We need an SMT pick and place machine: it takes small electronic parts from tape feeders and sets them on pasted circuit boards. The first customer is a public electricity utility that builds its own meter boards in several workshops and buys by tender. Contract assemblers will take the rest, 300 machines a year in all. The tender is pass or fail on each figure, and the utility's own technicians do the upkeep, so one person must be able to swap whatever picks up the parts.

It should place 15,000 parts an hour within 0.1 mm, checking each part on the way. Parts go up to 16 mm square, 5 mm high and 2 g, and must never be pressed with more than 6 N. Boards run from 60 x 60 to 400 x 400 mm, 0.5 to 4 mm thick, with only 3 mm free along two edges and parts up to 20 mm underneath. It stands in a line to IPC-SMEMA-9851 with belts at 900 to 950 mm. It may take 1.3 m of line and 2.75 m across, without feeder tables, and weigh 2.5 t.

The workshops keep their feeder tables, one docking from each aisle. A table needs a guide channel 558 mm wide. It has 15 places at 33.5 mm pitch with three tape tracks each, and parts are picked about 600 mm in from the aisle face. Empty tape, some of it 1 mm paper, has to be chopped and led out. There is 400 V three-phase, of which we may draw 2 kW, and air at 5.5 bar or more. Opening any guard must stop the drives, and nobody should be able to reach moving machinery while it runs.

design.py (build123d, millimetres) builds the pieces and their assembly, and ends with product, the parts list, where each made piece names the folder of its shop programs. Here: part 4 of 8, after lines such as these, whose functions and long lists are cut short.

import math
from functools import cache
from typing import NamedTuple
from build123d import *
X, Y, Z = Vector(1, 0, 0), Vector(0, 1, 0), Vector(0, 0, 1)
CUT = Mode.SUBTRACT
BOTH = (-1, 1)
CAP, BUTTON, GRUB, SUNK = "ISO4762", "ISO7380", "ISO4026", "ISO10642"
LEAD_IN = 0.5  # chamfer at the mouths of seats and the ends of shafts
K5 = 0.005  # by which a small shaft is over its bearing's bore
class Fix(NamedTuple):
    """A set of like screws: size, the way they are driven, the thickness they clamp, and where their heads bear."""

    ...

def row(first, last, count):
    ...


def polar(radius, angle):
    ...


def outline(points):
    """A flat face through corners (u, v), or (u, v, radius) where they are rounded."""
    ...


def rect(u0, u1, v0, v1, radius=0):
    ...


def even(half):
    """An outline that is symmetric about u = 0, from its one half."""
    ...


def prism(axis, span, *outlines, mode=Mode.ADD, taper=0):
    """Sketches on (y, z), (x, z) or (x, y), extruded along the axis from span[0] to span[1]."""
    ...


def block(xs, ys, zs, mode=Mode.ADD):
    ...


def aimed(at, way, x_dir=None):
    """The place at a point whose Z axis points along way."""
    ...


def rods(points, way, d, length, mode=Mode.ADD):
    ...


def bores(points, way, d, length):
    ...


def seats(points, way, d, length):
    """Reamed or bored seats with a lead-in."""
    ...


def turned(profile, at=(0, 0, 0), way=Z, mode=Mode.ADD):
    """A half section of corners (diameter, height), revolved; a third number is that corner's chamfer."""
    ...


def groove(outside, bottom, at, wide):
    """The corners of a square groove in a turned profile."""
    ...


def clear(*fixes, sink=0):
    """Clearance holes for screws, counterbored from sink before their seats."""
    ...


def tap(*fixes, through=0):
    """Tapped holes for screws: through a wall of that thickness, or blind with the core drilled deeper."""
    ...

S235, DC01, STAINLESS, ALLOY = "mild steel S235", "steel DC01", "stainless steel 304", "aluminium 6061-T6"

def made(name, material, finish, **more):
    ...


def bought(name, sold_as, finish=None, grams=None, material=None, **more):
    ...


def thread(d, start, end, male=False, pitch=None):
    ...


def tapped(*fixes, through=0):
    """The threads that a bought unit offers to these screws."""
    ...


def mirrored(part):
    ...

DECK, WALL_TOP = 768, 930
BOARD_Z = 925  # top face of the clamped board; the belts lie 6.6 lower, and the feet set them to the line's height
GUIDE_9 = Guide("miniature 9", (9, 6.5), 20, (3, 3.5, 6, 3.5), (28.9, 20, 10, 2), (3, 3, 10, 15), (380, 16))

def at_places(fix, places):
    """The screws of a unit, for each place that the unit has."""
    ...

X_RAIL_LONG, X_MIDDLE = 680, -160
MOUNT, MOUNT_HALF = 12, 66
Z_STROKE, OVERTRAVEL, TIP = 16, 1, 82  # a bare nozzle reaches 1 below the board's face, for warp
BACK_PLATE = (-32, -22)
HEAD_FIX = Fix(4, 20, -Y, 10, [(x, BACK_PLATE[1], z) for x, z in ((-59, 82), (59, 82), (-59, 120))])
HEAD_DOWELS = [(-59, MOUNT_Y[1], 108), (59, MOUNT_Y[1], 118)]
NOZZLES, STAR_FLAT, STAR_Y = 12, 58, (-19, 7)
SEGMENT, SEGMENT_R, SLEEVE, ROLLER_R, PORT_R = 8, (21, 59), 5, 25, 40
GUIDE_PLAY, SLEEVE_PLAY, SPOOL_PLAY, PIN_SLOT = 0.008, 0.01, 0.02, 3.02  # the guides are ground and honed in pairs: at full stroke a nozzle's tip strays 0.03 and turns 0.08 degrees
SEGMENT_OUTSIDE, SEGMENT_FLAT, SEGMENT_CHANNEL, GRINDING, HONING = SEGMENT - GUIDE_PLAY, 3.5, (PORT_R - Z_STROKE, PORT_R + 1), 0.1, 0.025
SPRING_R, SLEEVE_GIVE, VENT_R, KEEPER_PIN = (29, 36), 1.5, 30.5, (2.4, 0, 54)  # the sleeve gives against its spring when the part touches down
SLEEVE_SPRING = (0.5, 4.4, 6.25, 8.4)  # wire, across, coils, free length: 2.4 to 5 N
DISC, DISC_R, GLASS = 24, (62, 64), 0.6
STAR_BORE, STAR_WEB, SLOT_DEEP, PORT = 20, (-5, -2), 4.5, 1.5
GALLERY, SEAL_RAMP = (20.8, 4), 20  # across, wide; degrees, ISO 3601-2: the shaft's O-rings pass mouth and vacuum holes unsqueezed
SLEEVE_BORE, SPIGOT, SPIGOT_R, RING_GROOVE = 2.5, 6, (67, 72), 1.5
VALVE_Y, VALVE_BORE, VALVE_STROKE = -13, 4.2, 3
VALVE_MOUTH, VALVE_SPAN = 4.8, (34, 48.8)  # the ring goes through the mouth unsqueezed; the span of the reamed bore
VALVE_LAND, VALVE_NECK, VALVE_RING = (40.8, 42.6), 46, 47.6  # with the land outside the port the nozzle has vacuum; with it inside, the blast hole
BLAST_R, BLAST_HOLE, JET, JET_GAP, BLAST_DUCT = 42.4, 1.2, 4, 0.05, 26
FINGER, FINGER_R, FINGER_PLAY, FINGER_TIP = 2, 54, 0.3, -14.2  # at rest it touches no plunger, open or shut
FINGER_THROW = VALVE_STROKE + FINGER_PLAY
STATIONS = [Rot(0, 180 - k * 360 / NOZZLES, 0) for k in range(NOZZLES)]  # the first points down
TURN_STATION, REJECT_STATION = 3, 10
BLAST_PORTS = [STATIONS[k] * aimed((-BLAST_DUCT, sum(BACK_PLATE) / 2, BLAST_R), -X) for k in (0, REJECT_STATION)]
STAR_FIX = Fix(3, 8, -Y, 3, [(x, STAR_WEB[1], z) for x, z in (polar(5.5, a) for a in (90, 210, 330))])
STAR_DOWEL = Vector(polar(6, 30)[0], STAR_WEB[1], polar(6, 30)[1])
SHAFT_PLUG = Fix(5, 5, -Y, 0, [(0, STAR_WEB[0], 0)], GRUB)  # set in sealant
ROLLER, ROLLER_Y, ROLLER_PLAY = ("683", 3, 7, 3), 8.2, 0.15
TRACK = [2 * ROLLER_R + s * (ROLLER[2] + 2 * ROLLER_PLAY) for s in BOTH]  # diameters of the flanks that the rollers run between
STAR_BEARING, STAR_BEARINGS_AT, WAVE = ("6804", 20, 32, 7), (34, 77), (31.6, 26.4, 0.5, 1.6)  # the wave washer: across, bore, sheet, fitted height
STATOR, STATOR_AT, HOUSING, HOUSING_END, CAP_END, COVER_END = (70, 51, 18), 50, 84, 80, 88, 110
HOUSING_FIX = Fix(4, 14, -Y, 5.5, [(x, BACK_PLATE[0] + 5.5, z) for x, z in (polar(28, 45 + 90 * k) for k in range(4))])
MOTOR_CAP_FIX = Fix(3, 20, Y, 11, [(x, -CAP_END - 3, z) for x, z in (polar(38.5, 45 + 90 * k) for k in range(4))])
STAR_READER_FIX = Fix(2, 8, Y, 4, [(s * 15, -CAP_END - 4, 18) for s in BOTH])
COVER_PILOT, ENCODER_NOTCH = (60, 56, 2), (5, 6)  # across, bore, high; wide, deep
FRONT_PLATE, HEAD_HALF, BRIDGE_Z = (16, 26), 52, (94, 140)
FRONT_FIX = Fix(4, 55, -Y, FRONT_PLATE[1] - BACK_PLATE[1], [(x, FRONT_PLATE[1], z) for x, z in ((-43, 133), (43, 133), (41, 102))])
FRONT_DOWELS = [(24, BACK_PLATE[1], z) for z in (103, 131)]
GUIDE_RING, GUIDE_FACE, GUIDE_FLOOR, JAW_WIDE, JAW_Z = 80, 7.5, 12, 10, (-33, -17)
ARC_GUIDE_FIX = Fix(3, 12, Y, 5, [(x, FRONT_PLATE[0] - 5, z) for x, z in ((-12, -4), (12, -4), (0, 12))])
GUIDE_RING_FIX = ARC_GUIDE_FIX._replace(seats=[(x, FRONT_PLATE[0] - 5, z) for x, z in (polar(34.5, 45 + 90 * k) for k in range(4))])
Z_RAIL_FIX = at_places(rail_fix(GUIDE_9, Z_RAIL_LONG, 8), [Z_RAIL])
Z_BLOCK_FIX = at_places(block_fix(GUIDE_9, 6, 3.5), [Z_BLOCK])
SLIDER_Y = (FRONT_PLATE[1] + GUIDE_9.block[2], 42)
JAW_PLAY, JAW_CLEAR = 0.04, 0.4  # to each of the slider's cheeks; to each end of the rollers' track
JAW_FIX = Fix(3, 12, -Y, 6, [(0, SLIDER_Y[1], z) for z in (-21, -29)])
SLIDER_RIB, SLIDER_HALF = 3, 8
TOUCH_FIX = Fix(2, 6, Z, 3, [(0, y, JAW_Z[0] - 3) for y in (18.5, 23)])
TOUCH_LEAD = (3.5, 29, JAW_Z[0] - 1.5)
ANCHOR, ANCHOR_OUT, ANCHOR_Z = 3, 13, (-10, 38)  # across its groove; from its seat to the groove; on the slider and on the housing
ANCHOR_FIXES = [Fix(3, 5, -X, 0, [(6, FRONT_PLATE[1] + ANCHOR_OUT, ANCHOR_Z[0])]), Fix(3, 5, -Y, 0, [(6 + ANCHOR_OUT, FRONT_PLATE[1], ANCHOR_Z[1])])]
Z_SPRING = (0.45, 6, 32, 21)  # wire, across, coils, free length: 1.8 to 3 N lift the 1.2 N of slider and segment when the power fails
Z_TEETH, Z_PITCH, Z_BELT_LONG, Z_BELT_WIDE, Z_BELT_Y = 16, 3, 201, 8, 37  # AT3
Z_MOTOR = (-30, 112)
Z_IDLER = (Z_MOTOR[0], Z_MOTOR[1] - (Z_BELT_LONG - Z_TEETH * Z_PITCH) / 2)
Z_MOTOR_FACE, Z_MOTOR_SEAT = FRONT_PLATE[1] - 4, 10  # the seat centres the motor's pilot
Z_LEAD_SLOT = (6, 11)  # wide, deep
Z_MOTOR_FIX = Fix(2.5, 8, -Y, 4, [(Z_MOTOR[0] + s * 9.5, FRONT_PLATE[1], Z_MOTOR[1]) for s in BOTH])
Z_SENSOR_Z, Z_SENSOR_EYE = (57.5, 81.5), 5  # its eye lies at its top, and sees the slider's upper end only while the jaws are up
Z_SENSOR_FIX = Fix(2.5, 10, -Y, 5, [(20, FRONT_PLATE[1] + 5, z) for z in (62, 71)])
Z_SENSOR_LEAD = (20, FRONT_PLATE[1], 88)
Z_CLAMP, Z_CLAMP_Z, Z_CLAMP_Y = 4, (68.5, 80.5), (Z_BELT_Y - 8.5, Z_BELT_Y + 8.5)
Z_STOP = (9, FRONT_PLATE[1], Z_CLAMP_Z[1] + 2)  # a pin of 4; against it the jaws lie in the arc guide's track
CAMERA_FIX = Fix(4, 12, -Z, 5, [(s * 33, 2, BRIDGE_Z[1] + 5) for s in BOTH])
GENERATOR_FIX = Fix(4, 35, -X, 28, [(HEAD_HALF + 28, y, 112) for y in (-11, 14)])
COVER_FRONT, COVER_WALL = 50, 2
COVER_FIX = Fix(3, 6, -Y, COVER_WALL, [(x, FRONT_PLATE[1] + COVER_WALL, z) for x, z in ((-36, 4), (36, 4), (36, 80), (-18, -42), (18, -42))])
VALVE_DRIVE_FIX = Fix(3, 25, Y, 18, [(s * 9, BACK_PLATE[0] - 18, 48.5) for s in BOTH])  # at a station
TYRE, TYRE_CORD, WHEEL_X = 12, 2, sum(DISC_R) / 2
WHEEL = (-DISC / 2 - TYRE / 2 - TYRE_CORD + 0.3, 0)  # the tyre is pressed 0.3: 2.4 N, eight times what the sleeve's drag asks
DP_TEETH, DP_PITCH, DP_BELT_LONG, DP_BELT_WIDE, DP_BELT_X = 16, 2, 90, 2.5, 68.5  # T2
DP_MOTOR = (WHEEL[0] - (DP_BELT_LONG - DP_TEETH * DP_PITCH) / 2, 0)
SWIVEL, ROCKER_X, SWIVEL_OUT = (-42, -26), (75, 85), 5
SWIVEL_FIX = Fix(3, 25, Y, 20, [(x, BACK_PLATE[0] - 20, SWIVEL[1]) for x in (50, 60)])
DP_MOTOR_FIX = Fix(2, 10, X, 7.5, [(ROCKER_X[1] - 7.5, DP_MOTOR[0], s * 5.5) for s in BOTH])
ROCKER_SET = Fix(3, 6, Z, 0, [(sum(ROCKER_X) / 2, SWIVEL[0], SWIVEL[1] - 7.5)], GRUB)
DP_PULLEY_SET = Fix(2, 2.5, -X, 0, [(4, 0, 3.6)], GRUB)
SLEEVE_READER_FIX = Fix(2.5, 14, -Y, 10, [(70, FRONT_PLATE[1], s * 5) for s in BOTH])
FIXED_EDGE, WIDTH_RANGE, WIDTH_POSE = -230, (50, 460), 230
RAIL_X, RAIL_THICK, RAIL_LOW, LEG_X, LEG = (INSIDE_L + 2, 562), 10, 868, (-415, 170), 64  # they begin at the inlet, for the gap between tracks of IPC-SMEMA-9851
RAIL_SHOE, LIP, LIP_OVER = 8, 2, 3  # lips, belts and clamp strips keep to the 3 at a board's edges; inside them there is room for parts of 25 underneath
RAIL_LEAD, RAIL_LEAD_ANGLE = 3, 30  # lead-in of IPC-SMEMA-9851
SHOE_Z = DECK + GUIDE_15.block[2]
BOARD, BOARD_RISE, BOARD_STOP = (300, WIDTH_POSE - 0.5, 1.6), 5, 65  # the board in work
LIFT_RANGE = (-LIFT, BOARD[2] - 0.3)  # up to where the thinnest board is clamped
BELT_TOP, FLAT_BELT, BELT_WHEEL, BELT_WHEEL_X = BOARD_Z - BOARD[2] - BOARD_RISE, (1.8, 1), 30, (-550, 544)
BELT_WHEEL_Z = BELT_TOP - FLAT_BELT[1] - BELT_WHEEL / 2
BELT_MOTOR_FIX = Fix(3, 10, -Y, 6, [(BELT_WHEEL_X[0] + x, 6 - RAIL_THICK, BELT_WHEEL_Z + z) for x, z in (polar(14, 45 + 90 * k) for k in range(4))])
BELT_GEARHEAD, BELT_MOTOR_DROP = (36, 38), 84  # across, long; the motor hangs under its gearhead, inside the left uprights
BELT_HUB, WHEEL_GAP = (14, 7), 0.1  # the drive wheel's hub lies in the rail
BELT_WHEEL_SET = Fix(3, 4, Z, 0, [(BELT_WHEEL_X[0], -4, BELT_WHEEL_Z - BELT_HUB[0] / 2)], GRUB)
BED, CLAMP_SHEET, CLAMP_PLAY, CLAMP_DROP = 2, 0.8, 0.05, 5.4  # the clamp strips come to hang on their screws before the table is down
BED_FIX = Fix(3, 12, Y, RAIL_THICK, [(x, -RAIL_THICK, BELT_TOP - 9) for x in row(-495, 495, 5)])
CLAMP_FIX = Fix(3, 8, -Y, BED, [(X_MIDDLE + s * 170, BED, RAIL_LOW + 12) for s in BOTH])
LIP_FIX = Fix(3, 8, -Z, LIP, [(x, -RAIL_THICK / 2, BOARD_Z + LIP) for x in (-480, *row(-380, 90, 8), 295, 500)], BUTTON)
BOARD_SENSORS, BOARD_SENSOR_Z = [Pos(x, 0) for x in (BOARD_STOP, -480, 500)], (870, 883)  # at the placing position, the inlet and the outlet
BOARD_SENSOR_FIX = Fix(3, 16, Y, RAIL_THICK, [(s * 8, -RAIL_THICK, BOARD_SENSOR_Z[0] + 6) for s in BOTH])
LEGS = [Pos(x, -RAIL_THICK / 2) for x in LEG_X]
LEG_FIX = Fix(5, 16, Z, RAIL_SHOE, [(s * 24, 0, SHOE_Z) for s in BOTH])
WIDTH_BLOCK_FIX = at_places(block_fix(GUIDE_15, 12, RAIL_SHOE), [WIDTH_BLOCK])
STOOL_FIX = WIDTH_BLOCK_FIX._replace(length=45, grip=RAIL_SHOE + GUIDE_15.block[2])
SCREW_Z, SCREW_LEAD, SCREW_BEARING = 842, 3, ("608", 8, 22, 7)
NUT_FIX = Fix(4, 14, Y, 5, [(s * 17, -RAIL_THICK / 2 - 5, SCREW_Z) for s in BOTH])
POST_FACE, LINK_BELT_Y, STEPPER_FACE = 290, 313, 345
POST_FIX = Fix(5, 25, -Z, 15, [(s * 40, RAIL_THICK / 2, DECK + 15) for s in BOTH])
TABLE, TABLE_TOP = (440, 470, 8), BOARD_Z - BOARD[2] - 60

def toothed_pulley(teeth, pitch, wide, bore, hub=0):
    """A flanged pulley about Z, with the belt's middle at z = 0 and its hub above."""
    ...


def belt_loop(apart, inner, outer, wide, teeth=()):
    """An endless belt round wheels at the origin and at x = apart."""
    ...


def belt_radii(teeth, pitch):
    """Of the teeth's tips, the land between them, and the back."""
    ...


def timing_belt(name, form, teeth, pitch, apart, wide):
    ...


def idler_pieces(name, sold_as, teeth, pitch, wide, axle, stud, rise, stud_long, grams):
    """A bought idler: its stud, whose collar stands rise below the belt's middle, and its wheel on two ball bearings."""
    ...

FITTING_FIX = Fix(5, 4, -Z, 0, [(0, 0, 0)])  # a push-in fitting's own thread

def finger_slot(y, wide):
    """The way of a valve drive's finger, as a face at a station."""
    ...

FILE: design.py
@made("Head back plate", ALLOY, "aluminium")
def make_head_back_plate():
    top, drives = BRIDGE_Z[1], [STATIONS[0], STATIONS[REJECT_STATION]]
    edge = [(-MOUNT_HALF, top, 4), (-MOUNT_HALF, -30, 10), (-46, -58, 10), (-14, -69, 10), (BLAST_DUCT, -69, 6), (BLAST_DUCT, -35, 1), (71, -35, 4), (71, -14, 3), (46, -14, 6), (46, 45, 10), (MOUNT_HALF, 62, 6), (MOUNT_HALF, top, 4)]
    notch = Plane.XZ * outline(rect(-BLAST_DUCT - 60, -BLAST_DUCT, BLAST_R - 5.5, BLAST_R + 30, 1))  # for the reject station's fitting
    with BuildPart() as part:
        prism("y", BACK_PLATE, edge)
        extrude(drives[1] * Pos(0, BACK_PLATE[1], 0) * notch, amount=10, dir=-Y, mode=CUT)
        prism("y", BACK_PLATE, rect(-40, 28, 50, 82, 8), mode=CUT)  # lightening
        seats([(0, BACK_PLATE[0], 0)], Y, 40, 10)
        extrude([station * finger_slot(BACK_PLATE[1], 7.2) for station in drives], amount=10, dir=-Y, mode=CUT)
        for station, port in zip(drives, BLAST_PORTS):
            bores([(station * Pos(0, BACK_PLATE[1], BLAST_R)).position], -Y, JET - 0.02, 7)
            bores([port.position], -Plane(port).z_dir, 2.5, BLAST_DUCT)
            tap(at_places(FITTING_FIX, [port]))
        bores(FRONT_DOWELS, -Y, 3.98, 10)
        bores(HEAD_DOWELS, Y, 4.02, 10)
        clear(HEAD_FIX)
        clear(HOUSING_FIX, sink=5)
        tap(FRONT_FIX, SWIVEL_FIX, at_places(VALVE_DRIVE_FIX, drives), through=10)
    return part.part


@made("Blast jet", "brass C360", "brass")
def make_blast_jet():
    """It blows across a narrow gap into the blast hole of the valve that stands at its station."""
    with BuildPart() as part:
        turned([(PORT, -3.5), (JET, -3.5, 0.3), (JET, 0), (JET + 2, 0), (JET + 2, STAR_Y[0] - BACK_PLATE[1] - JET_GAP, 0.3), (PORT, STAR_Y[0] - BACK_PLATE[1] - JET_GAP)])
    return part.part


LEAD_WAY, LEAD_SLOT = Vector(1, 0, 0.4).normalized(), (10, 68)  # the motor's lead: the way it leaves; its slot's width and floor


@made("Star motor housing", ALLOY, "black anodised aluminium")
def make_star_motor_housing():
    face, seat, (outside, _, _), ring = -BACK_PLATE[0], STAR_BEARINGS_AT[0], STATOR, STAR_BEARING[2]
    with BuildPart() as part:
        turned([(28, face - 3), (39.97, face - 3, LEAD_IN), (39.97, face), (HOUSING, face, LEAD_IN), (HOUSING, HOUSING_END, LEAD_IN), (outside + 0.05, HOUSING_END, LEAD_IN), (outside + 0.05, STATOR_AT), (outside - 3, STATOR_AT), (outside - 3, face + 10), (ring, face + 10, LEAD_IN), (ring, seat), (28, seat)], way=-Y)
        tap(HOUSING_FIX, through=10)
        tap(MOTOR_CAP_FIX)
        with Locations(aimed(LEAD_WAY * HOUSING / 2 - Y * LEAD_SLOT[1], -Y, LEAD_WAY)):  # open to the cap, so that the stator goes in with its lead
            Box(20, LEAD_SLOT[0], HOUSING_END, align=(Align.CENTER, Align.CENTER, Align.MIN), mode=CUT)
    return part.part


STAR_MOTOR = "frameless torque motor 70 x 18, bore 40, 1.25 N m, Hall sensors"


@bought("Star stator", STAR_MOTOR, "steel", 161, "laminated silicon steel")
def make_star_stator():
    outside, inside, stack = STATOR
    with BuildPart() as part:
        turned([(inside, 0), (outside, 0), (outside, stack), (inside, stack)])
        with Locations((0, 0, stack / 2)), PolarLocations(inside / 2, 18):
            Box(2.4, 1.2, stack, mode=CUT)
    return part.part


@bought("Star windings", STAR_MOTOR, "copper", 110, "copper, potted")
def make_star_windings():
    outside, inside, stack = STATOR
    with BuildPart() as part:
        for base, crown in ((0, -5), (stack, stack + 5)):
            turned([(inside + 2.6, base), (outside - 4, base), (outside - 4, crown, 1.5), (inside + 2.6, crown, 1.5)])
    return part.part


@bought("Star rotor", STAR_MOTOR, "nickel", 113, "steel ring with neodymium magnets")
def make_star_rotor():
    _, inside, stack = STATOR
    with BuildPart() as part:
        turned([(40, -2), (inside - 1.2, -2), (inside - 1.2, stack + 2), (40, stack + 2)])
        with Locations((0, 0, stack / 2)), PolarLocations(inside / 2 - 0.6, 20):
            Box(5, 0.5, stack + 4, mode=CUT)
    return part.part


SHAFT_END, NOSE_SEALS, TAIL_SEAL = 103, (8.5, 17), 101


@made("Star shaft", "steel C45", "steel")
def make_star_shaft():
    nose, (front, rear), (_, bore, _, wide), valve = STAR_BORE - 0.03, STAR_BEARINGS_AT, STAR_BEARING, -VALVE_Y
    rotor = (STATOR_AT - 2, STATOR_AT + STATOR[2] + 2)
    with BuildPart() as part:
        turned(
            [(4.2, -STAR_WEB[0]), (nose, -STAR_WEB[0], LEAD_IN), *groove(nose, 17.6, NOSE_SEALS[0], 2), *groove(nose, 18, valve, 4), *groove(nose, 17.6, NOSE_SEALS[1], 2), (nose, front - 1)]  # the vacuum's groove between two seals
            + [(bore + 0.012, front), (bore + 0.012, front + wide), (23.5, front + wide), (23.5, rotor[0]), (39.97, rotor[0], LEAD_IN), (39.97, rotor[1]), (44, rotor[1]), (44, rotor[1] + 2)]
            + [(23.5, rotor[1] + 2), (23.5, rear), (bore + 0.012, rear), (bore + 0.012, rear + wide, LEAD_IN), (11.97, rear + wide)]
            + [*groove(11.97, 9.6, TAIL_SEAL, 2), (11.97, SHAFT_END), (6.5, SHAFT_END), (6.5, 30), (4.2, 30)],
            way=-Y,
        )
        bores([(0, VALVE_Y, 0)], -Z, 3, STAR_BORE / 2)
        bores([STAR_DOWEL - Y * STAR_FIX.grip], -Y, 2.98, 6.5)
        tap(STAR_FIX)
        tap(SHAFT_PLUG, through=SHAFT_PLUG.length + 1.2)
    return part.part


@made("Star motor cap", ALLOY, "black anodised aluminium")
def make_star_motor_cap():
    seat, (_, _, ring, wide), (pilot, bore, high) = STAR_BEARINGS_AT[1], STAR_BEARING, COVER_PILOT
    with BuildPart() as part:
        turned([(ring + 0.02, seat, LEAD_IN), (STATOR[0], seat, LEAD_IN), (STATOR[0], HOUSING_END), (HOUSING, HOUSING_END), (HOUSING, CAP_END, LEAD_IN), (24, CAP_END), (24, seat + wide + WAVE[3]), (ring + 0.02, seat + wide + WAVE[3])], way=-Y)
        turned([(bore, CAP_END), (pilot - 0.02, CAP_END), (pilot - 0.02, CAP_END + high, LEAD_IN), (bore, CAP_END + high)], way=-Y)  # it centres the cover's seal on the shaft
        clear(MOTOR_CAP_FIX)
        tap(STAR_READER_FIX)
    return part.part


@bought("Wave washer", "wave spring washer for bearing 6201, 31.6 x 26.4 x 0.5, 100 N", "steel", 1, "spring steel", flexible=True)
def make_wave_washer():
    outside, bore, sheet, high = WAVE
    rims = [Edge.make_spline([(*polar(d / 2, a), (high - sheet) * math.cos(math.radians(1.5 * a)) ** 2) for a in range(0, 360, 10)], periodic=True) for d in (bore, outside)]
    with BuildPart() as part:
        extrude(Face.make_surface_from_curves(*rims), amount=sheet, dir=Z)
    return part.part


STAR_ENCODER = "modular incremental encoder, glass disc 40 mm, 9000 lines, 5 V"


@bought("Star disc", STAR_ENCODER, "clear", 9, "glass")
def make_star_disc():
    with BuildPart() as part:
        turned([(12, CAP_END - 4), (18, CAP_END - 4), (18, CAP_END + 4.5), (40, CAP_END + 4.5), (40, CAP_END + 5.5), (12, CAP_END + 5.5)], way=-Y)
    return part.part


@bought("Star reader", STAR_ENCODER, "black plastic", 4, "pa6")
def make_star_reader():
    with BuildPart() as part:
        prism("y", (-CAP_END - 4, -CAP_END), rect(-18, 18, 14.5, 21.5, 2))
        clear(STAR_READER_FIX)
    return part.part


@made("Encoder cover", ALLOY, "black anodised aluminium")
def make_encoder_cover():
    with BuildPart() as part:
        turned([(COVER_PILOT[0], CAP_END, LEAD_IN), (HOUSING, CAP_END), (HOUSING, CAP_END + 3), (66, CAP_END + 3), (66, COVER_END - 8, 1), (24, COVER_END - 8), (24, COVER_END, 1), (5, COVER_END), (5, SHAFT_END + 1), (12.05, SHAFT_END + 1), (12.05, 98, LEAD_IN), (COVER_PILOT[0], 98)], way=-Y)
        clear(MOTOR_CAP_FIX)
        block((-ENCODER_NOTCH[0] / 2, ENCODER_NOTCH[0] / 2), (-CAP_END - ENCODER_NOTCH[1], -CAP_END), (25, HOUSING), CUT)  # the encoder's lead is laid in here
    return part.part


def o_ring(bore, cord):
    @bought(f"O-ring {bore}x{cord}", f"ORING {bore}x{cord}", material="rubber NBR")
    def make_o_ring():
        with BuildPart() as part:
            Torus((bore + cord) / 2, cord / 2)
        return part.part

    return make_o_ring


make_nose_seal, make_tail_seal, make_tyre = o_ring(17.5, 1.5), o_ring(9.5, 1.5), o_ring(TYRE, TYRE_CORD)
make_valve_ring, make_nozzle_ring = o_ring(2.5, 1), o_ring(4.5, 1)


@bought("Push-in fitting", "push-in fitting M5 for tube 6, straight", "nickel", 6, "brass", threads=[thread(5, (0, 0, 0), (0, 0, -4), True)])
def make_push_in_fitting():
    with BuildPart() as part:
        turned([(2.4, -4), (5, -4, LEAD_IN), (5, 0), (11, 0), (11, 16, 1), (6.1, 16), (6.1, 4), (2.4, 4)])
    return part.part


@bought("Blast fitting", "push-in fitting M5 for tube 4, straight", "nickel", 4, "brass", threads=[thread(5, (0, 0, 0), (0, 0, -4), True)])
def make_blast_fitting():
    with BuildPart() as part:
        turned([(2.4, -4), (5, -4, LEAD_IN), (5, 0), (8.5, 0), (8.5, 14, 1), (4.1, 14), (4.1, 3), (2.4, 3)])
    return part.part


def coil_spring(name, sizes, fitted):
    wire, outside, _, _ = sizes

    @made(name, "spring steel", "steel")
    def make_spring():
        with BuildPart() as part:
            turned([(outside - 2 * wire, 0), (outside, 0), (outside, fitted), (outside - 2 * wire, fitted)])
        return part.part

    return make_spring


make_sleeve_spring = coil_spring("Sleeve spring", SLEEVE_SPRING, SPRING_R[1] - SPRING_R[0])
make_z_spring = coil_spring("Z spring", Z_SPRING, ANCHOR_Z[1] - ANCHOR_Z[0] - ANCHOR)


# ---------------------------------------------------------------- star with its segments
def at_stations(*point):
    return [(station * Pos(*point)).position for station in STATIONS]


def star_seat():
    """The bore for the shaft's nose, as corners (diameter, y) from its mouth to the web."""
    (relief, wide), mouth = GALLERY, STAR_Y[0]
    ramp, near, far = (relief - STAR_BORE) / 2 / math.tan(math.radians(SEAL_RAMP)), VALVE_Y - wide / 2, VALVE_Y + wide / 2
    return [(relief, mouth), (STAR_BORE, mouth + ramp), (STAR_BORE, near - ramp), (relief, near), (relief, far), (STAR_BORE, far + ramp), (STAR_BORE, STAR_WEB[0])]


@made("Star", "aluminium 7075-T6", "#8a8880 hard anodised aluminium")
def make_star(stock=0):
    rim, floor, guide = STAR_FLAT, SEGMENT_R[0] - 1, SEGMENT - 2 * stock
    with BuildPart() as part:
        prism("y", STAR_Y, [polar(rim / math.cos(math.pi / NOZZLES), (k + 0.5) * 360 / NOZZLES) for k in range(NOZZLES)])
        seat = [(STAR_BORE - 1, y) for y in (STAR_Y[0], STAR_WEB[0])] if stock else star_seat()
        turned([(0, STAR_Y[0]), *seat, (0, STAR_WEB[0])], way=Y, mode=CUT)
        bores([(0, STAR_Y[1], 0)], -Y, STAR_BORE, STAR_Y[1] - STAR_WEB[1])
        bores([STAR_DOWEL], -Y, 3.02, STAR_FIX.grip)
        clear(STAR_FIX)
        inner = 2 * (FINGER_R - FINGER_THROW - FINGER / 2 - 0.3)
        turned([(inner, STAR_Y[0]), (3 * rim, STAR_Y[0]), (3 * rim, FINGER_TIP + 0.3), (inner, FINGER_TIP + 0.3)], way=Y, mode=CUT)  # the valve drives' fingers run in here
        with Locations(*STATIONS):
            with Locations((0, 0, rim)):
                Cylinder(guide / 2, rim - floor, align=(Align.CENTER, Align.CENTER, Align.MAX), mode=CUT)  # the segment's guide
            with Locations((0, VALVE_Y, rim)):
                Cylinder(VALVE_BORE / 2, rim - VALVE_SPAN[0], align=(Align.CENTER, Align.CENTER, Align.MAX), mode=CUT)  # for the plunger
                Cylinder(3.6 / 2, rim - STAR_BORE / 2 + 1.5, align=(Align.CENTER, Align.CENTER, Align.MAX), mode=CUT)  # for the vacuum from the shaft
        for step, station in zip(at_stations(0, VALVE_Y, VALVE_SPAN[1]), STATIONS):
            turned([(0, 0), (VALVE_BORE, 0), (VALVE_MOUTH, 0.18), (VALVE_MOUTH, rim), (0, rim)], step, Plane(station).z_dir, CUT)
        slot = Plane.XZ * outline(rect(-PIN_SLOT / 2, PIN_SLOT / 2, ROLLER_R - 2.5, VENT_R + Z_STROKE + 1.5, PIN_SLOT / 2))
        extrude([station * Pos(0, STAR_Y[1], 0) * slot for station in STATIONS], amount=SLOT_DEEP, dir=-Y, mode=CUT)  # keeps the segment from turning, and vents it
        bores(at_stations(0, 0, PORT_R), -Y, PORT, -VALVE_Y)
        bores(at_stations(0, STAR_Y[0], BLAST_R), Y, BLAST_HOLE, VALVE_Y - STAR_Y[0])
    return part.part


@made("Segment", "case-hardening steel 16MnCr5", "ground steel")
def make_segment(stock=0):
    """Its inner end is solid, and holds the roller's pin across its whole width."""
    (inner, outer), outside, bore, room = SEGMENT_R, SEGMENT_OUTSIDE + 2 * stock, SLEEVE - 2 * stock, SLEEVE - 2 * GRINDING
    step = [] if stock else [(bore, SPRING_R[1] - 3), (room, SPRING_R[1] - 3)]
    with BuildPart() as part:
        turned([(0, inner), (outside, inner, 0.4 + stock), (outside, outer, 0.4 + stock), (bore, outer, 0.3 + stock), *step, (room, SPRING_R[0]), (0, SPRING_R[0])])
        block((-SEGMENT, SEGMENT), (-SEGMENT, -SEGMENT_FLAT), SEGMENT_CHANNEL, CUT)  # leads the vacuum over the whole stroke
        bores([(0, 0, PORT_R)], -Y, PORT, SEGMENT)
        bores([(0, 0, VENT_R)], Y, 1, SEGMENT)
        bores([(0, -SEGMENT, ROLLER_R)], Y, 2.99, 2 * SEGMENT)
        bores([Vector(KEEPER_PIN) - Y * SEGMENT], Y, 1, 2 * SEGMENT)
    return part.part


@bought("Keeper pin", "slotted spring pin 1 x 5, ISO 8752", "blackened steel", 0.02, "spring steel")
def make_keeper_pin():
    with BuildPart() as part:
        turned([(0, -2.5), (1, -2.5, 0.15), (1, 2.5, 0.15), (0, 2.5)])
    return part.part


@made("Sleeve", "stainless steel 420", "#55585c steel")
def make_sleeve(stock=0):
    """Its spring presses it against the keeper pin; their friction keeps the angle that the turning station gave."""
    shank, inner, shoulder = SLEEVE - SLEEVE_PLAY + 2 * stock, SPRING_R[1], SEGMENT_R[1] + SLEEVE_GIVE
    with BuildPart() as part:
        turned(
            [(0, inner), (shank, inner, 0.2 + stock), *groove(shank, 4.4, PORT_R + SLEEVE_GIVE / 2, SLEEVE_GIVE + 2)]
            + groove(shank, 3.7, KEEPER_PIN[2] + 1, 3)
            + [*groove(shank, 4.7, shoulder - RING_GROOVE / 2, RING_GROOVE)[:3], (SEGMENT, shoulder), (SEGMENT, DISC_R[0])]
            + [(DISC, DISC_R[0]), (DISC, DISC_R[1]), (SEGMENT, DISC_R[1]), (SEGMENT, SPIGOT_R[0]), (SPIGOT - 0.05, SPIGOT_R[0])]
            + [*groove(SPIGOT - 0.05, 4.5, sum(SPIGOT_R) / 2, RING_GROOVE), (SPIGOT - 0.05, SPIGOT_R[1], 0.3)]  # its ring holds and seals the nozzle
            + [(SLEEVE_BORE, SPIGOT_R[1]), (SLEEVE_BORE, PORT_R - 0.5), (0, PORT_R - 0.5)]
        )
        bores([(0, 0, PORT_R + 0.5)], -Y, PORT, SLEEVE)
    return part.part


@bought("Sleeve disc", "glass incremental disc 22 x 8 x 0.6, 1800 lines", "#3a3d42 plastic", 0.5, "glass")
def make_sleeve_disc():
    with BuildPart() as part:
        turned([(SEGMENT + 0.05, DISC_R[1]), (DISC - 2, DISC_R[1]), (DISC - 2, DISC_R[1] + GLASS), (SEGMENT + 0.05, DISC_R[1] + GLASS)])
    return part.part


NOZZLE_FLOOR = SPIGOT_R[1] + 0.5


def nozzle(name, tip):
    """tip: its corners from the outside of the socket round to the socket's floor."""

    @made(name, "PA6-GF30", "black plastic")
    def make():
        foot, bore = SPIGOT_R[0], SPIGOT + 0.1
        with BuildPart() as part:
            turned([(bore, foot, 0.3), (8.8, foot), (8.5, NOZZLE_FLOOR + 1.2), *tip, (bore, NOZZLE_FLOOR)])
        return part.part

    return make


# At 0.8 bar they grip with 0.01, 0.05 and 1.6 N; the heaviest part, 2 g, slides at 0.26 N. They are changed by hand
make_chip_nozzle = nozzle("Chip nozzle", [(3.4, NOZZLE_FLOOR + 3.2), (2.4, TIP - 2), (1.2, TIP), (0.4, TIP), (0.6, TIP - 2), (1.3, NOZZLE_FLOOR + 1)])
make_nozzle = nozzle("Nozzle", [(3.6, NOZZLE_FLOOR + 3.2), (2.4, TIP), (0.9, TIP), (1.3, NOZZLE_FLOOR + 1)])
make_ic_nozzle = nozzle("IC nozzle", [(7.2, NOZZLE_FLOOR + 2.5), (6.6, TIP), (5, TIP), (4.8, TIP - 1), (2, TIP - 1.4), (2.1, TIP - 2.4), (3.8, TIP - 2.8), (4.2, NOZZLE_FLOOR + 1)])


@made("Valve plunger", "brass C360", "brass")
def make_valve_plunger(stock=0):
    """Drawn open. Its ground land switches the port; its ring, squeezed 15 %, crosses no hole,
    and keeps it where the finger left it: 2.3 N against 1.1 N of vacuum."""
    land, waist, (tip, neck) = VALVE_BORE - SPOOL_PLAY + 2 * stock, FINGER + 2 * FINGER_PLAY + VALVE_STROKE, VALVE_LAND
    middle = FINGER_R + VALVE_STROKE / 2
    end = middle + waist / 2 + 1.5
    with BuildPart() as part:
        turned([(0, tip), (land, tip, 0.1 + stock), *groove(land, 2.5, (neck + VALVE_NECK) / 2, VALVE_NECK - neck), *groove(land, 2.5, VALVE_RING, RING_GROOVE), *groove(land, 1.8, middle, waist), (land, end), (0, end)])
    return part.part


VALVE_DRIVE = "valve positioning drive, linear stepper with sliding finger, stroke 9, 6 N at 160 mm/s, 24 V 8 W"


@bought("Valve drive", VALVE_DRIVE, "black plastic", 45, "steel")
def make_valve_drive():
    back = BACK_PLATE[0]
    with BuildPart() as part:
        prism("y", (back - VALVE_DRIVE_FIX.grip, back), rect(-13, 13, HOUSING / 2 + 0.3, 64, 3))
        extrude(finger_slot(back, 3.1), amount=8, dir=-Y, mode=CUT)
        clear(VALVE_DRIVE_FIX)
    return part.part


@bought("Valve finger", VALVE_DRIVE, "steel", 1.1, "steel")
def make_valve_finger():
    root, shoulder = BACK_PLATE[0] - 7.9, STAR_Y[0] - 1
    with BuildPart() as part:
        turned([(0, root), (3, root), (3, shoulder), (FINGER, shoulder), (FINGER, FINGER_TIP), (0, FINGER_TIP)], (0, 0, FINGER_R), Y)
    return part.part

# ---------------------------------------------------------------- front housing, arc guide and Z drive
def jaw_gap(span, half, bottom):
    prism("y", span, rect(-half, half, bottom, JAW_Z[1] + 3.5, 3.2), mode=CUT)


def roller_track(stock=0, outer=None):
    inner, outer = TRACK[0] + 2 * stock, outer or TRACK[1] - 2 * stock
    turned([(inner, GUIDE_FACE), (outer, GUIDE_FACE), (outer, GUIDE_FLOOR), (inner, GUIDE_FLOOR)], way=Y, mode=CUT)


@made("Head front housing", ALLOY, "aluminium")
def make_head_front_housing():
    top = BRIDGE_Z[1]
    with BuildPart() as part:
        prism("y", FRONT_PLATE, [(HEAD_HALF, top), (-HEAD_HALF, top), (-HEAD_HALF, -22, 20), (-28, -62, 20), (28, -62, 20), (HEAD_HALF, -22, 12), (HEAD_HALF, -10, 6), (75, -10, 3), (75, 10, 3), (HEAD_HALF, 10, 6)])
        block((-HEAD_HALF, HEAD_HALF), (BACK_PLATE[1], FRONT_PLATE[0]), BRIDGE_Z)
        jaw_gap(FRONT_PLATE, JAW_WIDE / 2 + 1, JAW_Z[0] - Z_STROKE - 6.5)
        seats([(Z_MOTOR[0], BACK_PLATE[1], Z_MOTOR[1])], Y, 27, Z_MOTOR_FACE - BACK_PLATE[1])
        bores([(Z_MOTOR[0], Z_MOTOR_FACE, Z_MOTOR[1])], Y, Z_MOTOR_SEAT, 4)
        bores([(0, 0, top)], -Z, 22, top - BRIDGE_Z[0])  # the camera looks down through here
        block([Z_MOTOR[0] + s * Z_LEAD_SLOT[0] / 2 for s in BOTH], (BACK_PLATE[1], BACK_PLATE[1] + Z_LEAD_SLOT[1]), (Z_MOTOR[1], top), CUT)  # the Z motor slides in with its lead in this slot
        bores([Z_SENSOR_LEAD], -Y, 9.5, 10)
        bores([Z_STOP], -Y, 3.98, 10)
        bores([(0, FRONT_PLATE[0], 0)], Y, 5.98, 10)
        bores(FRONT_DOWELS, Y, 4.02, 10)
        clear(FRONT_FIX, Z_MOTOR_FIX, SLEEVE_READER_FIX)
        tap(ARC_GUIDE_FIX, GUIDE_RING_FIX, Z_RAIL_FIX, Z_SENSOR_FIX, COVER_FIX, ANCHOR_FIXES[1], Fix(4, 8, -Y, 0, [(Z_IDLER[0], FRONT_PLATE[1], Z_IDLER[1])]), through=10)
        tap(CAMERA_FIX, GENERATOR_FIX)
    return part.part


GUIDE_SPAN, GUIDE_DEEP = (GUIDE_FACE, FRONT_PLATE[0]), FRONT_PLATE[0] - GUIDE_FACE


@made("Arc guide", "case-hardening steel 16MnCr5", "ground steel")
def make_arc_guide(stock=0):
    """The inner flank of the rollers' track; its flange centres the guide ring."""
    with BuildPart() as part:
        rods([(0, GUIDE_FACE, 0)], Y, TRACK[1] - 0.1, GUIDE_DEEP)
        roller_track(stock, TRACK[1])
        jaw_gap(GUIDE_SPAN, JAW_WIDE / 2 + JAW_CLEAR, -GUIDE_RING)
        bores([(0, GUIDE_FACE, 0)], Y, 6.1, GUIDE_DEEP)
        clear(ARC_GUIDE_FIX, sink=4)
    return part.part


@made("Guide ring", "case-hardening steel 16MnCr5", "ground steel")
def make_guide_ring(stock=0):
    with BuildPart() as part:
        rods([(0, GUIDE_FACE, 0)], Y, GUIDE_RING, GUIDE_DEEP)
        bores([(0, GUIDE_FACE, 0)], Y, TRACK[1] - 2 * stock, GUIDE_DEEP)
        jaw_gap(GUIDE_SPAN, JAW_WIDE / 2 + JAW_CLEAR, -GUIDE_RING)
        clear(GUIDE_RING_FIX, sink=4)
    return part.part


def jaw_half(name, span, seat, *fixes):
    """The jaw is split along the roller's path, so that both flanks lie open to the grinding wheel."""

    @made(name, "case-hardening steel 16MnCr5", "ground steel")
    def make_jaw(stock=0):
        with BuildPart() as part:
            block((-JAW_WIDE / 2, JAW_WIDE / 2), (GUIDE_FACE, SLIDER_Y[0]), span)
            roller_track(stock)
            tap(JAW_FIX._replace(seats=[seat]), *fixes)
        return part.part

    return make_jaw


make_upper_jaw = jaw_half("Upper jaw", (-ROLLER_R, JAW_Z[1]), JAW_FIX.seats[0])
make_lower_jaw = jaw_half("Lower jaw", (JAW_Z[0], -ROLLER_R), JAW_FIX.seats[1], TOUCH_FIX)


@bought("Touch sensor", "reflex light barrier, 5 V, range 1 to 5 mm, angled housing", "black plastic", 2, "pa6")
def make_touch_sensor():
    """It rides with the jaws, and sees the sleeve's disc come nearer when the part touches down."""
    (half, nose, _), top = TOUCH_LEAD, JAW_Z[0]
    with BuildPart() as part:
        prism("x", (-half, half), [(ROLLER_Y, top), (ROLLER_Y, 4 - DISC_R[0]), (13, 4 - DISC_R[0]), (15.5, top - 8), (15.5, top - TOUCH_FIX.grip), (nose + 2, top - TOUCH_FIX.grip), (nose + 2, top)])
        clear(TOUCH_FIX)
    return part.part


Z_BELT_TIP, Z_BELT_LAND, Z_BELT_BACK = (Z_MOTOR[0] + r for r in belt_radii(Z_TEETH, Z_PITCH))
Z_CLAMP_FIX = Fix(2, 8, X, Z_CLAMP + Z_BELT_BACK - Z_BELT_LAND, [(Z_BELT_LAND - Z_CLAMP, Z_BELT_Y + s * 5.7, sum(Z_CLAMP_Z) / 2) for s in BOTH])


@made("Z slider", ALLOY, "aluminium")
def make_z_slider():
    (low, high), ribs, foot, half = Z_CLAMP_Z, (SLIDER_Y[0] - SLIDER_RIB, SLIDER_Y[0]), JAW_Z[0] - 1, SLIDER_HALF
    with BuildPart() as part:
        prism("y", SLIDER_Y, [(-half, foot), (half, foot), (half, JAW_Z[1] + 2), (6, JAW_Z[1] + 2, 1.6), (6, 44, 6), (12, 52), (12, high, 2), (-12, high), (-12, 52, 2), (-6, 44, 6), (-6, JAW_Z[1] + 2, 1.6), (-half, JAW_Z[1] + 2)])
        block((Z_BELT_BACK, -11), Z_CLAMP_Y, Z_CLAMP_Z)  # the belt's back lies on this lug
        prism("y", ribs, *[rect(s * (JAW_WIDE / 2 + JAW_PLAY), s * half, foot, JAW_Z[1] - 3.5) for s in BOTH], rect(-half, half, JAW_Z[1], JAW_Z[1] + 2))  # cheeks and a stop locate the jaws
        prism("y", ribs, rect(GUIDE_9.block[1] / 2, 12, 53, 71))  # the block's reference edge lies on this rib
        clear(JAW_FIX)
        clear(Z_BLOCK_FIX, sink=3)
        tap(Z_CLAMP_FIX, ANCHOR_FIXES[0])
    return part.part


@bought("Spring anchor", "spring anchor post with groove, stud M3", "steel", 1.9, "steel", threads=[thread(3, (0, 0, 0), (0, 0, -5), True)])
def make_spring_anchor():
    with BuildPart() as part:
        turned([(0, -5), (3, -5, 0.3), (3, 0), (5, 0), (5, ANCHOR_OUT - 3.2), (ANCHOR, ANCHOR_OUT - 3.2), (ANCHOR, ANCHOR_OUT + 3.2), (5, ANCHOR_OUT + 3.2), (5, ANCHOR_OUT + 4.5, 0.3), (0, ANCHOR_OUT + 4.5)])
    return part.part


@made("Z belt clamp", ALLOY, "aluminium")
def make_z_belt_clamp():
    low, high = Z_CLAMP_Z
    with BuildPart() as part:
        block((Z_BELT_LAND - Z_CLAMP, Z_BELT_LAND), Z_CLAMP_Y, Z_CLAMP_Z)
        prism("y", Z_CLAMP_Y, *[rect(Z_BELT_TIP - 0.1, Z_BELT_LAND, z - 0.8, z + 0.8) for z in row(low + Z_PITCH / 2, high - Z_PITCH / 2, 4)], mode=CUT)  # for four teeth
        clear(Z_CLAMP_FIX)
    return part.part


def servo_pieces(name, sold_as, body, shaft, pilot, fix, grams, flat=0, angled=0):
    """A round motor about Z with its face at z = 0, and its shaft, which points to +Z. angled: the body is an angle gearhead, whose motor reaches so far along X."""
    (across_, long), (d, out) = body, shaft

    @bought(f"{name} motor", sold_as, "nickel", grams[0], "steel", threads=tapped(fix))
    def make_motor():
        with BuildPart() as part:
            turned([(0, -long), (across_ - 1, -long, LEAD_IN), (across_ - 1, -0.75 * long), (across_, -0.75 * long), (across_, 0, 0.3), (pilot, 0), (pilot, 1), (d + 0.06, 1), (d + 0.06, -0.7 * long), (0, -0.7 * long)])
            if angled:
                rods([(d, 0, -long / 2)], X, across_ - 1, angled - d)
            tap(fix)
        return part.part

    @bought(f"{name} motor shaft", sold_as, "steel", grams[1], "steel")
    def make_shaft():
        with BuildPart() as part:
            turned([(0, 0.1 - 0.7 * long), (d, 0.1 - 0.7 * long), (d, out, 0.2), (0, out)])
            if flat:
                block((d / 2 - flat, d), (-d, d), (4, out), CUT)
        return part.part

    return make_motor, make_shaft


def small_pulley(name, form, teeth, pitch, wide, bore, grub, grams):
    """A bought pulley with a hub for one set screw."""
    x, _, z = grub.seats[0]

    @bought(name, f"timing pulley {form}, {teeth} teeth, {wide} mm belt, bore {bore}, hub with set screw", "aluminium", grams, "aluminium 6061", threads=[thread(grub.d, (x, 0, z), (bore / 2, 0, z))])
    def make_pulley():
        with BuildPart() as part:
            toothed_pulley(teeth, pitch, wide, bore + 0.02, hub=grub.d + 1)
            bores([(0, 0, z)], X, grub.d, x + 2)
        return part.part

    return make_pulley


Z_MOTOR_AT = aimed((Z_MOTOR[0], Z_MOTOR_FACE, Z_MOTOR[1]), Y, X)
Z_PULLEY_AT, Z_IDLER_AT = (aimed((x, Z_BELT_Y, z), Y, -Z) for x, z in (Z_MOTOR, Z_IDLER))
Z_HUB_AT, Z_PULLEY_SET = aimed(Z_PULLEY_AT.position, -Y, Z), Fix(3, 3, -X, 0, [(4.5, 0, 7.3)], GRUB)  # the hub faces the motor
make_z_motor, make_z_motor_shaft = servo_pieces("Z", "DC servo motor 26 mm, 24 V, 0.04 N m rated, 0.15 N m peak, with encoder", (26, 42), (4, 20), Z_MOTOR_SEAT - 0.05, at_places(Z_MOTOR_FIX, [Z_MOTOR_AT.inverse()]), (115, 5), flat=0.5)
make_z_pulley = small_pulley("Z pulley", "AT3", Z_TEETH, Z_PITCH, Z_BELT_WIDE, 4, Z_PULLEY_SET, 4)
make_z_idler_stud, make_z_idler_wheel = idler_pieces("Z idler", "toothed idler AT3, 16 teeth, two ball bearings, eccentric stud M4", Z_TEETH, Z_PITCH, Z_BELT_WIDE, 5, 4, Z_BELT_Y - FRONT_PLATE[1], 8, (4, 5))
make_z_belt = timing_belt("Z belt", "AT3", Z_TEETH, Z_PITCH, Z_MOTOR[1] - Z_IDLER[1], Z_BELT_WIDE)


@bought("Z sensor", "reflex light barrier, 5 V, side looking", "black plastic", 3, "pa6")
def make_z_sensor():
    with BuildPart() as part:
        block((13, 24), (FRONT_PLATE[1], FRONT_PLATE[1] + Z_SENSOR_FIX.grip), Z_SENSOR_Z)
        block((13, 20), (FRONT_PLATE[1], SLIDER_Y[1]), (Z_SENSOR_Z[1] - Z_SENSOR_EYE, Z_SENSOR_Z[1]))
        clear(Z_SENSOR_FIX)
    return part.part


COMPONENT_CAMERA = "component camera with lens and LED lighting, field 24 x 24, 24 V 10 W"


@bought("Component camera", COMPONENT_CAMERA, "#7c7f84 paint", 380, "aluminium")
def make_component_camera():
    foot, ys = BRIDGE_Z[1], (-8, FRONT_PLATE[1])
    with BuildPart() as part:
        prism("z", (foot, foot + CAMERA_FIX.grip), rect(-39, 39, *ys, 3))
        prism("z", (foot, foot + 72), rect(-25, 25, BACK_PLATE[1] + 2, ys[1], 3))
        rods([(0, 0, foot)], -Z, 21.8, 40)
        clear(CAMERA_FIX)
    return part.part


@bought("Camera lighting", COMPONENT_CAMERA, "#e8e3b8 plastic", 70, "ABS")
def make_camera_lighting():
    y, z = FRONT_PLATE[1], BRIDGE_Z[1]
    with BuildPart() as part:
        prism("x", (-22, 22), [(y, z + 22), (y + 14, z + 22), (y + 28, z + 46), (y + 28, z + 64), (y, z + 64)])
    return part.part


SILENCER = Vector(HEAD_HALF + 21, 24, 130)


@bought("Vacuum generator", "venturi vacuum generator with valve, sensor and a blast valve with two outlets, 5 bar, 24 V 3 W", "#7c7f84 paint", 170, "aluminium", threads=[thread(10, SILENCER, SILENCER - Y * 8, pitch=1)])
def make_vacuum_generator():
    with BuildPart() as part:
        prism("y", (-18, 24), [(HEAD_HALF, 98), (HEAD_HALF + 28, 98), (HEAD_HALF + 28, 146, 10), (HEAD_HALF, 146)])
        clear(GENERATOR_FIX)
        bores([SILENCER], -Y, 10, 8)
    return part.part


@bought("Silencer", "exhaust silencer, porous, M10 x 1", "#55585c plastic", 25, "HDPE", threads=[thread(10, SILENCER, SILENCER - Y * 6, True, 1)])
def make_silencer():
    with BuildPart() as part:
        turned([(0, -6), (10, -6, LEAD_IN), (10, 0), (40, 0, 1), (40, 28, 2), (8, 28), (8, 26), (0, 26)], SILENCER, Y)
    return part.part


COVER_DRAFT, WELL = 2, 8


def cover_outline(inset=0):
    half, shoulder = HEAD_HALF - 2 - inset, 126 - inset
    return even([(26 - 0.6 * inset, inset - 60, 20 - inset), (half, -21 + 0.3 * inset, 20 - inset), (half, shoulder, 6 - inset), (31 - inset, shoulder, 3 + inset), (25 - inset, 158 - inset, 6 - inset)])


@made("Head cover", "ABS", "#8b8e93 plastic")
def make_head_cover():
    rim = FRONT_PLATE[1]
    with BuildPart() as part:
        prism("y", (rim, COVER_FRONT), cover_outline(), taper=COVER_DRAFT)
        fillet(part.edges().group_by(Axis.Y)[-1], COVER_WALL + 1)
        prism("y", (rim, COVER_FRONT - COVER_WALL), cover_outline(COVER_WALL), taper=COVER_DRAFT, mode=CUT)
        for x, seat, z in COVER_FIX.seats:
            turned([(0, rim), (WELL + 3, rim), (WELL + 4.5, COVER_FRONT - 1), (0, COVER_FRONT - 1)], (x, 0, z), Y)
            turned([(0, seat), (WELL - 1, seat, 0.5), (WELL + 0.5, COVER_FRONT - 1.5), (WELL + 3.5, COVER_FRONT), (0, COVER_FRONT)], (x, 0, z), Y, CUT)
        fillet(part.edges().filter_by_position(Axis.Y, COVER_FRONT - COVER_WALL - 0.01, COVER_FRONT - COVER_WALL + 0.01).filter_by(lambda edge: edge.bounding_box().size.Y < 0.01), 1)
        clear(COVER_FIX)
    return part.part


# ---------------------------------------------------------------- turning station
SWIVEL_DRIVE = "swivel drive, geared stepper 20 mm, 24 V, 0.1 N m"


@bought("Swivel drive", SWIVEL_DRIVE, "black plastic", 45, "steel")
def make_swivel_drive():
    y, z = SWIVEL
    with BuildPart() as part:
        prism("x", (45, ROCKER_X[0] - 0.1), rect(y - 10, y + 10, z - 10, z + 10, 2))
        bores([(ROCKER_X[0], y, z)], -X, 4.06, 8)
        clear(SWIVEL_FIX)
    return part.part


@bought("Swivel shaft", SWIVEL_DRIVE, "steel", 2, "steel")
def make_swivel_shaft():
    y, z = SWIVEL
    with BuildPart() as part:
        rods([(ROCKER_X[0] - 7.9, y, z)], X, 4, 17.9)
        block((ROCKER_X[0] + 1, ROCKER_X[1]), (y - 2, y + 2), (z - 2, z - 1.5), CUT)
    return part.part


@made("Rocker", ALLOY, "#c9b56a aluminium")
def make_rocker():
    (inside, outside), (wheel, motor, pivot), ring = ROCKER_X, (WHEEL[0], DP_MOTOR[0], SWIVEL), ROLLER[2]
    with BuildPart() as part:
        prism("x", ROCKER_X, [(wheel + 6, 6, 5), (motor - 9, 10, 6), (motor - 9, -9, 8), (pivot[0] - 7, pivot[1] - 8, 4), (pivot[0] + 7, pivot[1] - 8, 4), (wheel + 6, -6, 5)])
        bores([(inside, motor, 0)], X, 5.5, outside - inside)
        bores([(inside, wheel, 0)], X, ring - 0.01, outside - inside)
        bores([(inside, *pivot)], X, 4.02, outside - inside)
        bores([(ROCKER_SET.seats[0][0], *pivot)], -Z, ROCKER_SET.d, 8)
        clear(DP_MOTOR_FIX, sink=3)
    return part.part


@made("Turning wheel", "stainless steel 303", "steel")
def make_turning_wheel():
    axle, rim = ROLLER[1] - 0.02, TYRE + 2  # the axle slides into its bearings, and is set in retaining compound
    with BuildPart() as part:
        turned([(0, -1.7), (rim, -1.7), (rim, -1), (TYRE, -1), (TYRE, 1), (rim, 1), (rim, 1.7), (axle, 1.7), (axle, ROCKER_X[1] - WHEEL_X, 0.3), (0, ROCKER_X[1] - WHEEL_X)])
    return part.part


DP_MOTOR_AT, WHEEL_AT = aimed((ROCKER_X[1], *DP_MOTOR), -X, Y), aimed((WHEEL_X, *WHEEL), X, Y)
WHEEL_BEARINGS = [aimed((x, *WHEEL), X) for x in (ROCKER_X[0], ROCKER_X[1] - ROLLER[3])]
DP_PULLEYS_AT = [aimed((DP_BELT_X, *place), X, Y) * Rot(0, 0, phase) for place, phase in ((DP_MOTOR, 0), (WHEEL, 180 / DP_TEETH))]
make_dp_motor, make_dp_motor_shaft = servo_pieces("Turning", "DC servo motor 17 mm, 24 V, 0.011 N m rated, 0.04 N m peak, with encoder", (17, 36), (3, 19), 5.45, at_places(DP_MOTOR_FIX, [DP_MOTOR_AT.inverse()]), (36, 2.3))
make_dp_pulley = small_pulley("Turning pulley", "T2", DP_TEETH, DP_PITCH, DP_BELT_WIDE, 3, DP_PULLEY_SET, 1)
make_dp_belt = timing_belt("Turning belt", "T2", DP_TEETH, DP_PITCH, WHEEL[0] - DP_MOTOR[0], DP_BELT_WIDE)


@bought("Sleeve reader", "reflective read head for a glass incremental disc, 5 V", "black plastic", 3, "pa6", threads=tapped(SLEEVE_READER_FIX))
def make_sleeve_reader():
    with BuildPart() as part:
        block((66, 74), (6, FRONT_PLATE[0]), (-9, 9))
        tap(SLEEVE_READER_FIX)
    return part.part


# ================================================================ conveyor
@made("Fixed rail", ALLOY, "black anodised aluminium")
def make_fixed_rail():
    (left, right), sole = RAIL_X, SHOE_Z + RAIL_SHOE
    legs = [corner for x in LEG_X for corner in ((x - LEG / 2, RAIL_LOW, 8), (x - LEG / 2, sole), (x + LEG / 2, sole), (x + LEG / 2, RAIL_LOW, 8))]
    with BuildPart() as part:
        prism("y", (-RAIL_THICK, 0), [(left, BOARD_Z), (left, RAIL_LOW, 5), *legs, (right, RAIL_LOW, 5), (right, BOARD_Z)])
        run = RAIL_LEAD / math.tan(math.radians(RAIL_LEAD_ANGLE))
        prism("z", (RAIL_LOW, BOARD_Z), *[[(x, 0), (x - s * run, 0), (x, -RAIL_LEAD)] for x, s in zip(RAIL_X, BOTH)], mode=CUT)
        bores([(x, 0, SCREW_Z) for x in LEG_X] + [(BELT_WHEEL_X[1], 0, BELT_WHEEL_Z)], -Y, SCREW_BEARING[2] - 0.01, RAIL_THICK)  # for the bearings or the nuts
        bores([(BELT_WHEEL_X[0], 0, BELT_WHEEL_Z)], -Y, 16, RAIL_THICK)
        bores([(*BELT_WHEEL_SET.seats[0][:2], RAIL_LOW)], Z, 4.5, BELT_WHEEL_Z - RAIL_LOW - 6)  # for the key of the wheel's set screw
        clear(at_places(BOARD_SENSOR_FIX, BOARD_SENSORS), BED_FIX)
        clear(BELT_MOTOR_FIX, sink=5)
        tap(LIP_FIX, at_places(LEG_FIX, LEGS))
        tap(at_places(NUT_FIX, LEGS), CLAMP_FIX, through=RAIL_THICK)
    return part.part


@made("Moving rail", ALLOY, "black anodised aluminium")
def make_moving_rail():
    return mirrored(make_fixed_rail())


@made("Rail lip", STAINLESS, "stainless steel")
def make_rail_lip():
    with BuildPart() as part:
        prism("z", (BOARD_Z, BOARD_Z + LIP), [(RAIL_X[0], -RAIL_THICK), (RAIL_X[1], -RAIL_THICK), (RAIL_X[1], 0), (RAIL_X[1] - 20, LIP_OVER), (RAIL_X[0] + 20, LIP_OVER), (RAIL_X[0], 0)])
        clear(LIP_FIX)
    return part.part


@made("Belt bed", STAINLESS, "stainless steel")
def make_belt_bed():
    top = BELT_TOP - FLAT_BELT[1]
    with BuildPart() as part:
        block((BED_FIX.seats[0][0] - 30, BED_FIX.seats[-1][0] + 30), (0, BED), (top - 14, top))
        tap(BED_FIX, through=BED)
    return part.part


@made("Clamp bed", STAINLESS, "stainless steel")
def make_clamp_bed():
    """The clamp strip slides on it and on the belt bed; the belt returns between them."""
    with BuildPart() as part:
        block((X_MIDDLE - 190, X_MIDDLE + 190), (0, BED), (RAIL_LOW, BELT_WHEEL_Z - BELT_WHEEL / 2 - FLAT_BELT[1] - 1))
        clear(CLAMP_FIX)
    return part.part


@made("Clamp strip", STAINLESS, "stainless steel")
def make_clamp_strip():
    """The table lifts it, and it presses the board's edge against the lip."""
    span = (BED + CLAMP_PLAY, BED + CLAMP_PLAY + CLAMP_SHEET)
    with BuildPart() as part:
        prism("y", span, rect(X_MIDDLE - TABLE[0] / 2 + 10, X_MIDDLE + TABLE[0] / 2 - 10, TABLE_TOP, BOARD_Z - BOARD[2], 2))
        prism("y", span, *[rect(x - 2.2, x + 2.2, z - LIFT_RANGE[1] - 3, z + CLAMP_DROP + 2, 2.2) for x, _, z in CLAMP_FIX.seats], mode=CUT)
    return part.part


@bought("Clamp screw", "slotted flat screw M3 x 8 with shoulder 4 x 0.9", "steel", 1, "steel", threads=[thread(3, (0, 0, 0), (0, 0, -CLAMP_FIX.length), True)])
def make_clamp_screw():
    shoulder = CLAMP_SHEET + 2 * CLAMP_PLAY
    with BuildPart() as part:
        turned([(0, -CLAMP_FIX.length), (3, -CLAMP_FIX.length, 0.3), (3, 0), (4, 0), (4, shoulder), (7, shoulder), (7, shoulder + 1.8, 0.3), (0, shoulder + 1.8)])
        block((-4, 4), (-0.4, 0.4), (shoulder + 0.9, shoulder + 1.8), CUT)
    return part.part


@made("Rail shoe", ALLOY, "aluminium")
def make_rail_shoe():
    with BuildPart() as part:
        prism("z", (SHOE_Z, SHOE_Z + RAIL_SHOE), rect(-LEG / 2, LEG / 2, -20, 20, 3))
        clear(LEG_FIX, WIDTH_BLOCK_FIX)
    return part.part


@made("Rail stool", ALLOY, "aluminium")
def make_rail_stool():
    with BuildPart() as part:
        block((-17.5, 17.5), (-20, 20), (DECK, SHOE_Z))
        clear(STOOL_FIX)
    return part.part


BELT_MOTOR_AT = aimed((BELT_WHEEL_X[0], -RAIL_THICK, BELT_WHEEL_Z), Y, -Z)
BELT_WHEELS_AT = [aimed((x, 0, BELT_WHEEL_Z), Y, -Z) for x in BELT_WHEEL_X]
make_belt_motor, make_belt_motor_shaft = servo_pieces("Belt", "DC motor with angle gearhead, 36 mm, 24 V, 300 rpm, 0.6 N m", BELT_GEARHEAD, (8, 12.5), 15.95, at_places(BELT_MOTOR_FIX, [BELT_MOTOR_AT.inverse()]), (350, 15), flat=1, angled=BELT_MOTOR_DROP)
IDLER_SEAT, WHEEL_FACE = -0.5 - SCREW_BEARING[3], LIP_OVER - WHEEL_GAP  # the idler's bearing lies in the rail
IDLER_FIX = Fix(4, 8, Z, 1, [(0, 0, IDLER_SEAT - 1)], BUTTON)


def belt_wheel(*hub):
    """The belt runs between the rail and a step, which stays under the belt's top. hub: its corners from the bore's far end to the rail."""
    track, step = FLAT_BELT[0] + 3 * WHEEL_GAP, BELT_WHEEL + 1.4
    turned([*hub, (BELT_WHEEL, WHEEL_GAP), (BELT_WHEEL, track), (step, track), (step, WHEEL_FACE)])


@made("Belt wheel", ALLOY, "aluminium")
def make_belt_wheel():
    across_, long = BELT_HUB
    with BuildPart() as part:
        belt_wheel((8.02, WHEEL_FACE), (8.02, -long, 0.3), (across_, -long, 0.3), (across_, WHEEL_GAP))
        bores([(0, 0, BELT_WHEEL_SET.seats[0][1])], X, BELT_WHEEL_SET.d, across_)
    return part.part


@made("Idler wheel", ALLOY, "aluminium")
def make_idler_wheel():
    axle, shoulder = SCREW_BEARING[1] + K5, IDLER_SEAT + SCREW_BEARING[3]
    with BuildPart() as part:
        belt_wheel((0, WHEEL_FACE), (0, IDLER_SEAT), (axle, IDLER_SEAT, 0.3), (axle, shoulder), (11, shoulder), (11, WHEEL_GAP))
        tap(IDLER_FIX, through=WHEEL_FACE - IDLER_SEAT)
    return part.part


@bought("Idler washer", "large washer 4.3 x 12 x 1, ISO 7093", "zinc steel", 0.8, "steel")
def make_idler_washer():
    with BuildPart() as part:
        rods(IDLER_FIX.seats, Z, 12, IDLER_FIX.grip)
        bores(IDLER_FIX.seats, Z, 4.3, IDLER_FIX.grip)
    return part.part


@bought("Edge belt", "flat antistatic conveyor belt 1.8 x 1, endless, 2230 long, semi-elastic with a polyamide core, 3 N/mm at 1 %", "#2e7d4f rubber", 5, "rubber", flexible=True)
def make_edge_belt():
    with BuildPart() as part:
        belt_loop(BELT_WHEEL_X[1] - BELT_WHEEL_X[0], BELT_WHEEL / 2, BELT_WHEEL / 2 + FLAT_BELT[1], FLAT_BELT[0])
    return part.part


@bought("Board sensor", "laser light barrier, diffuse, 24 V", "black plastic", 15, "ABS", threads=tapped(BOARD_SENSOR_FIX))
def make_board_sensor():
    with BuildPart() as part:
        block((-14, 14), (0, 18), BOARD_SENSOR_Z)
        rods([(0, 12.5, BOARD_SENSOR_Z[1])], Z, 8, 6)
        tap(BOARD_SENSOR_FIX)
    return part.part


# ---------------------------------------------------------------- width drive
WIDTH_SCREW = "trapezoidal lead screw Tr12 x 3 with machined ends and flanged bronze nut"
SCREW_ENDS = (FIXED_EDGE - SCREW_BEARING[3], FIXED_EDGE, POST_FACE, LINK_BELT_Y + 15)


@bought("Width screw", WIDTH_SCREW, "steel", 400, "steel")
def make_width_screw():
    (start, front, rear, end), seat = SCREW_ENDS, SCREW_BEARING[1] + K5
    with BuildPart() as part:
        turned([(0, start), (seat, start, LEAD_IN), (seat, front), (12, front), (12, rear), (seat, rear), (seat, rear + SCREW_BEARING[3]), (8, rear + 8), (8, end, LEAD_IN), (0, end)], (0, 0, SCREW_Z), Y)
        block((-4, 4), (LINK_BELT_Y, end), (SCREW_Z + 3.5, SCREW_Z + 4), CUT)  # flat for the set screw
    return part.part


@bought("Width nut", WIDTH_SCREW, "bronze", 90, "bronze")
def make_width_nut():
    face = -RAIL_THICK / 2
    with BuildPart() as part:
        turned([(12.1, face - 5), (44, face - 5), (44, face), (21.9, face), (21.9, face + 18, LEAD_IN), (12.1, face + 18)], (0, 0, SCREW_Z), Y)
        clear(NUT_FIX)
    return part.part


def post_plate(half):
    prism("y", (0, RAIL_THICK), even([(48, DECK), (48, DECK + POST_FIX.grip), (half, DECK + POST_FIX.grip, 3), (half, SCREW_Z + half, 8)]))
    clear(POST_FIX)
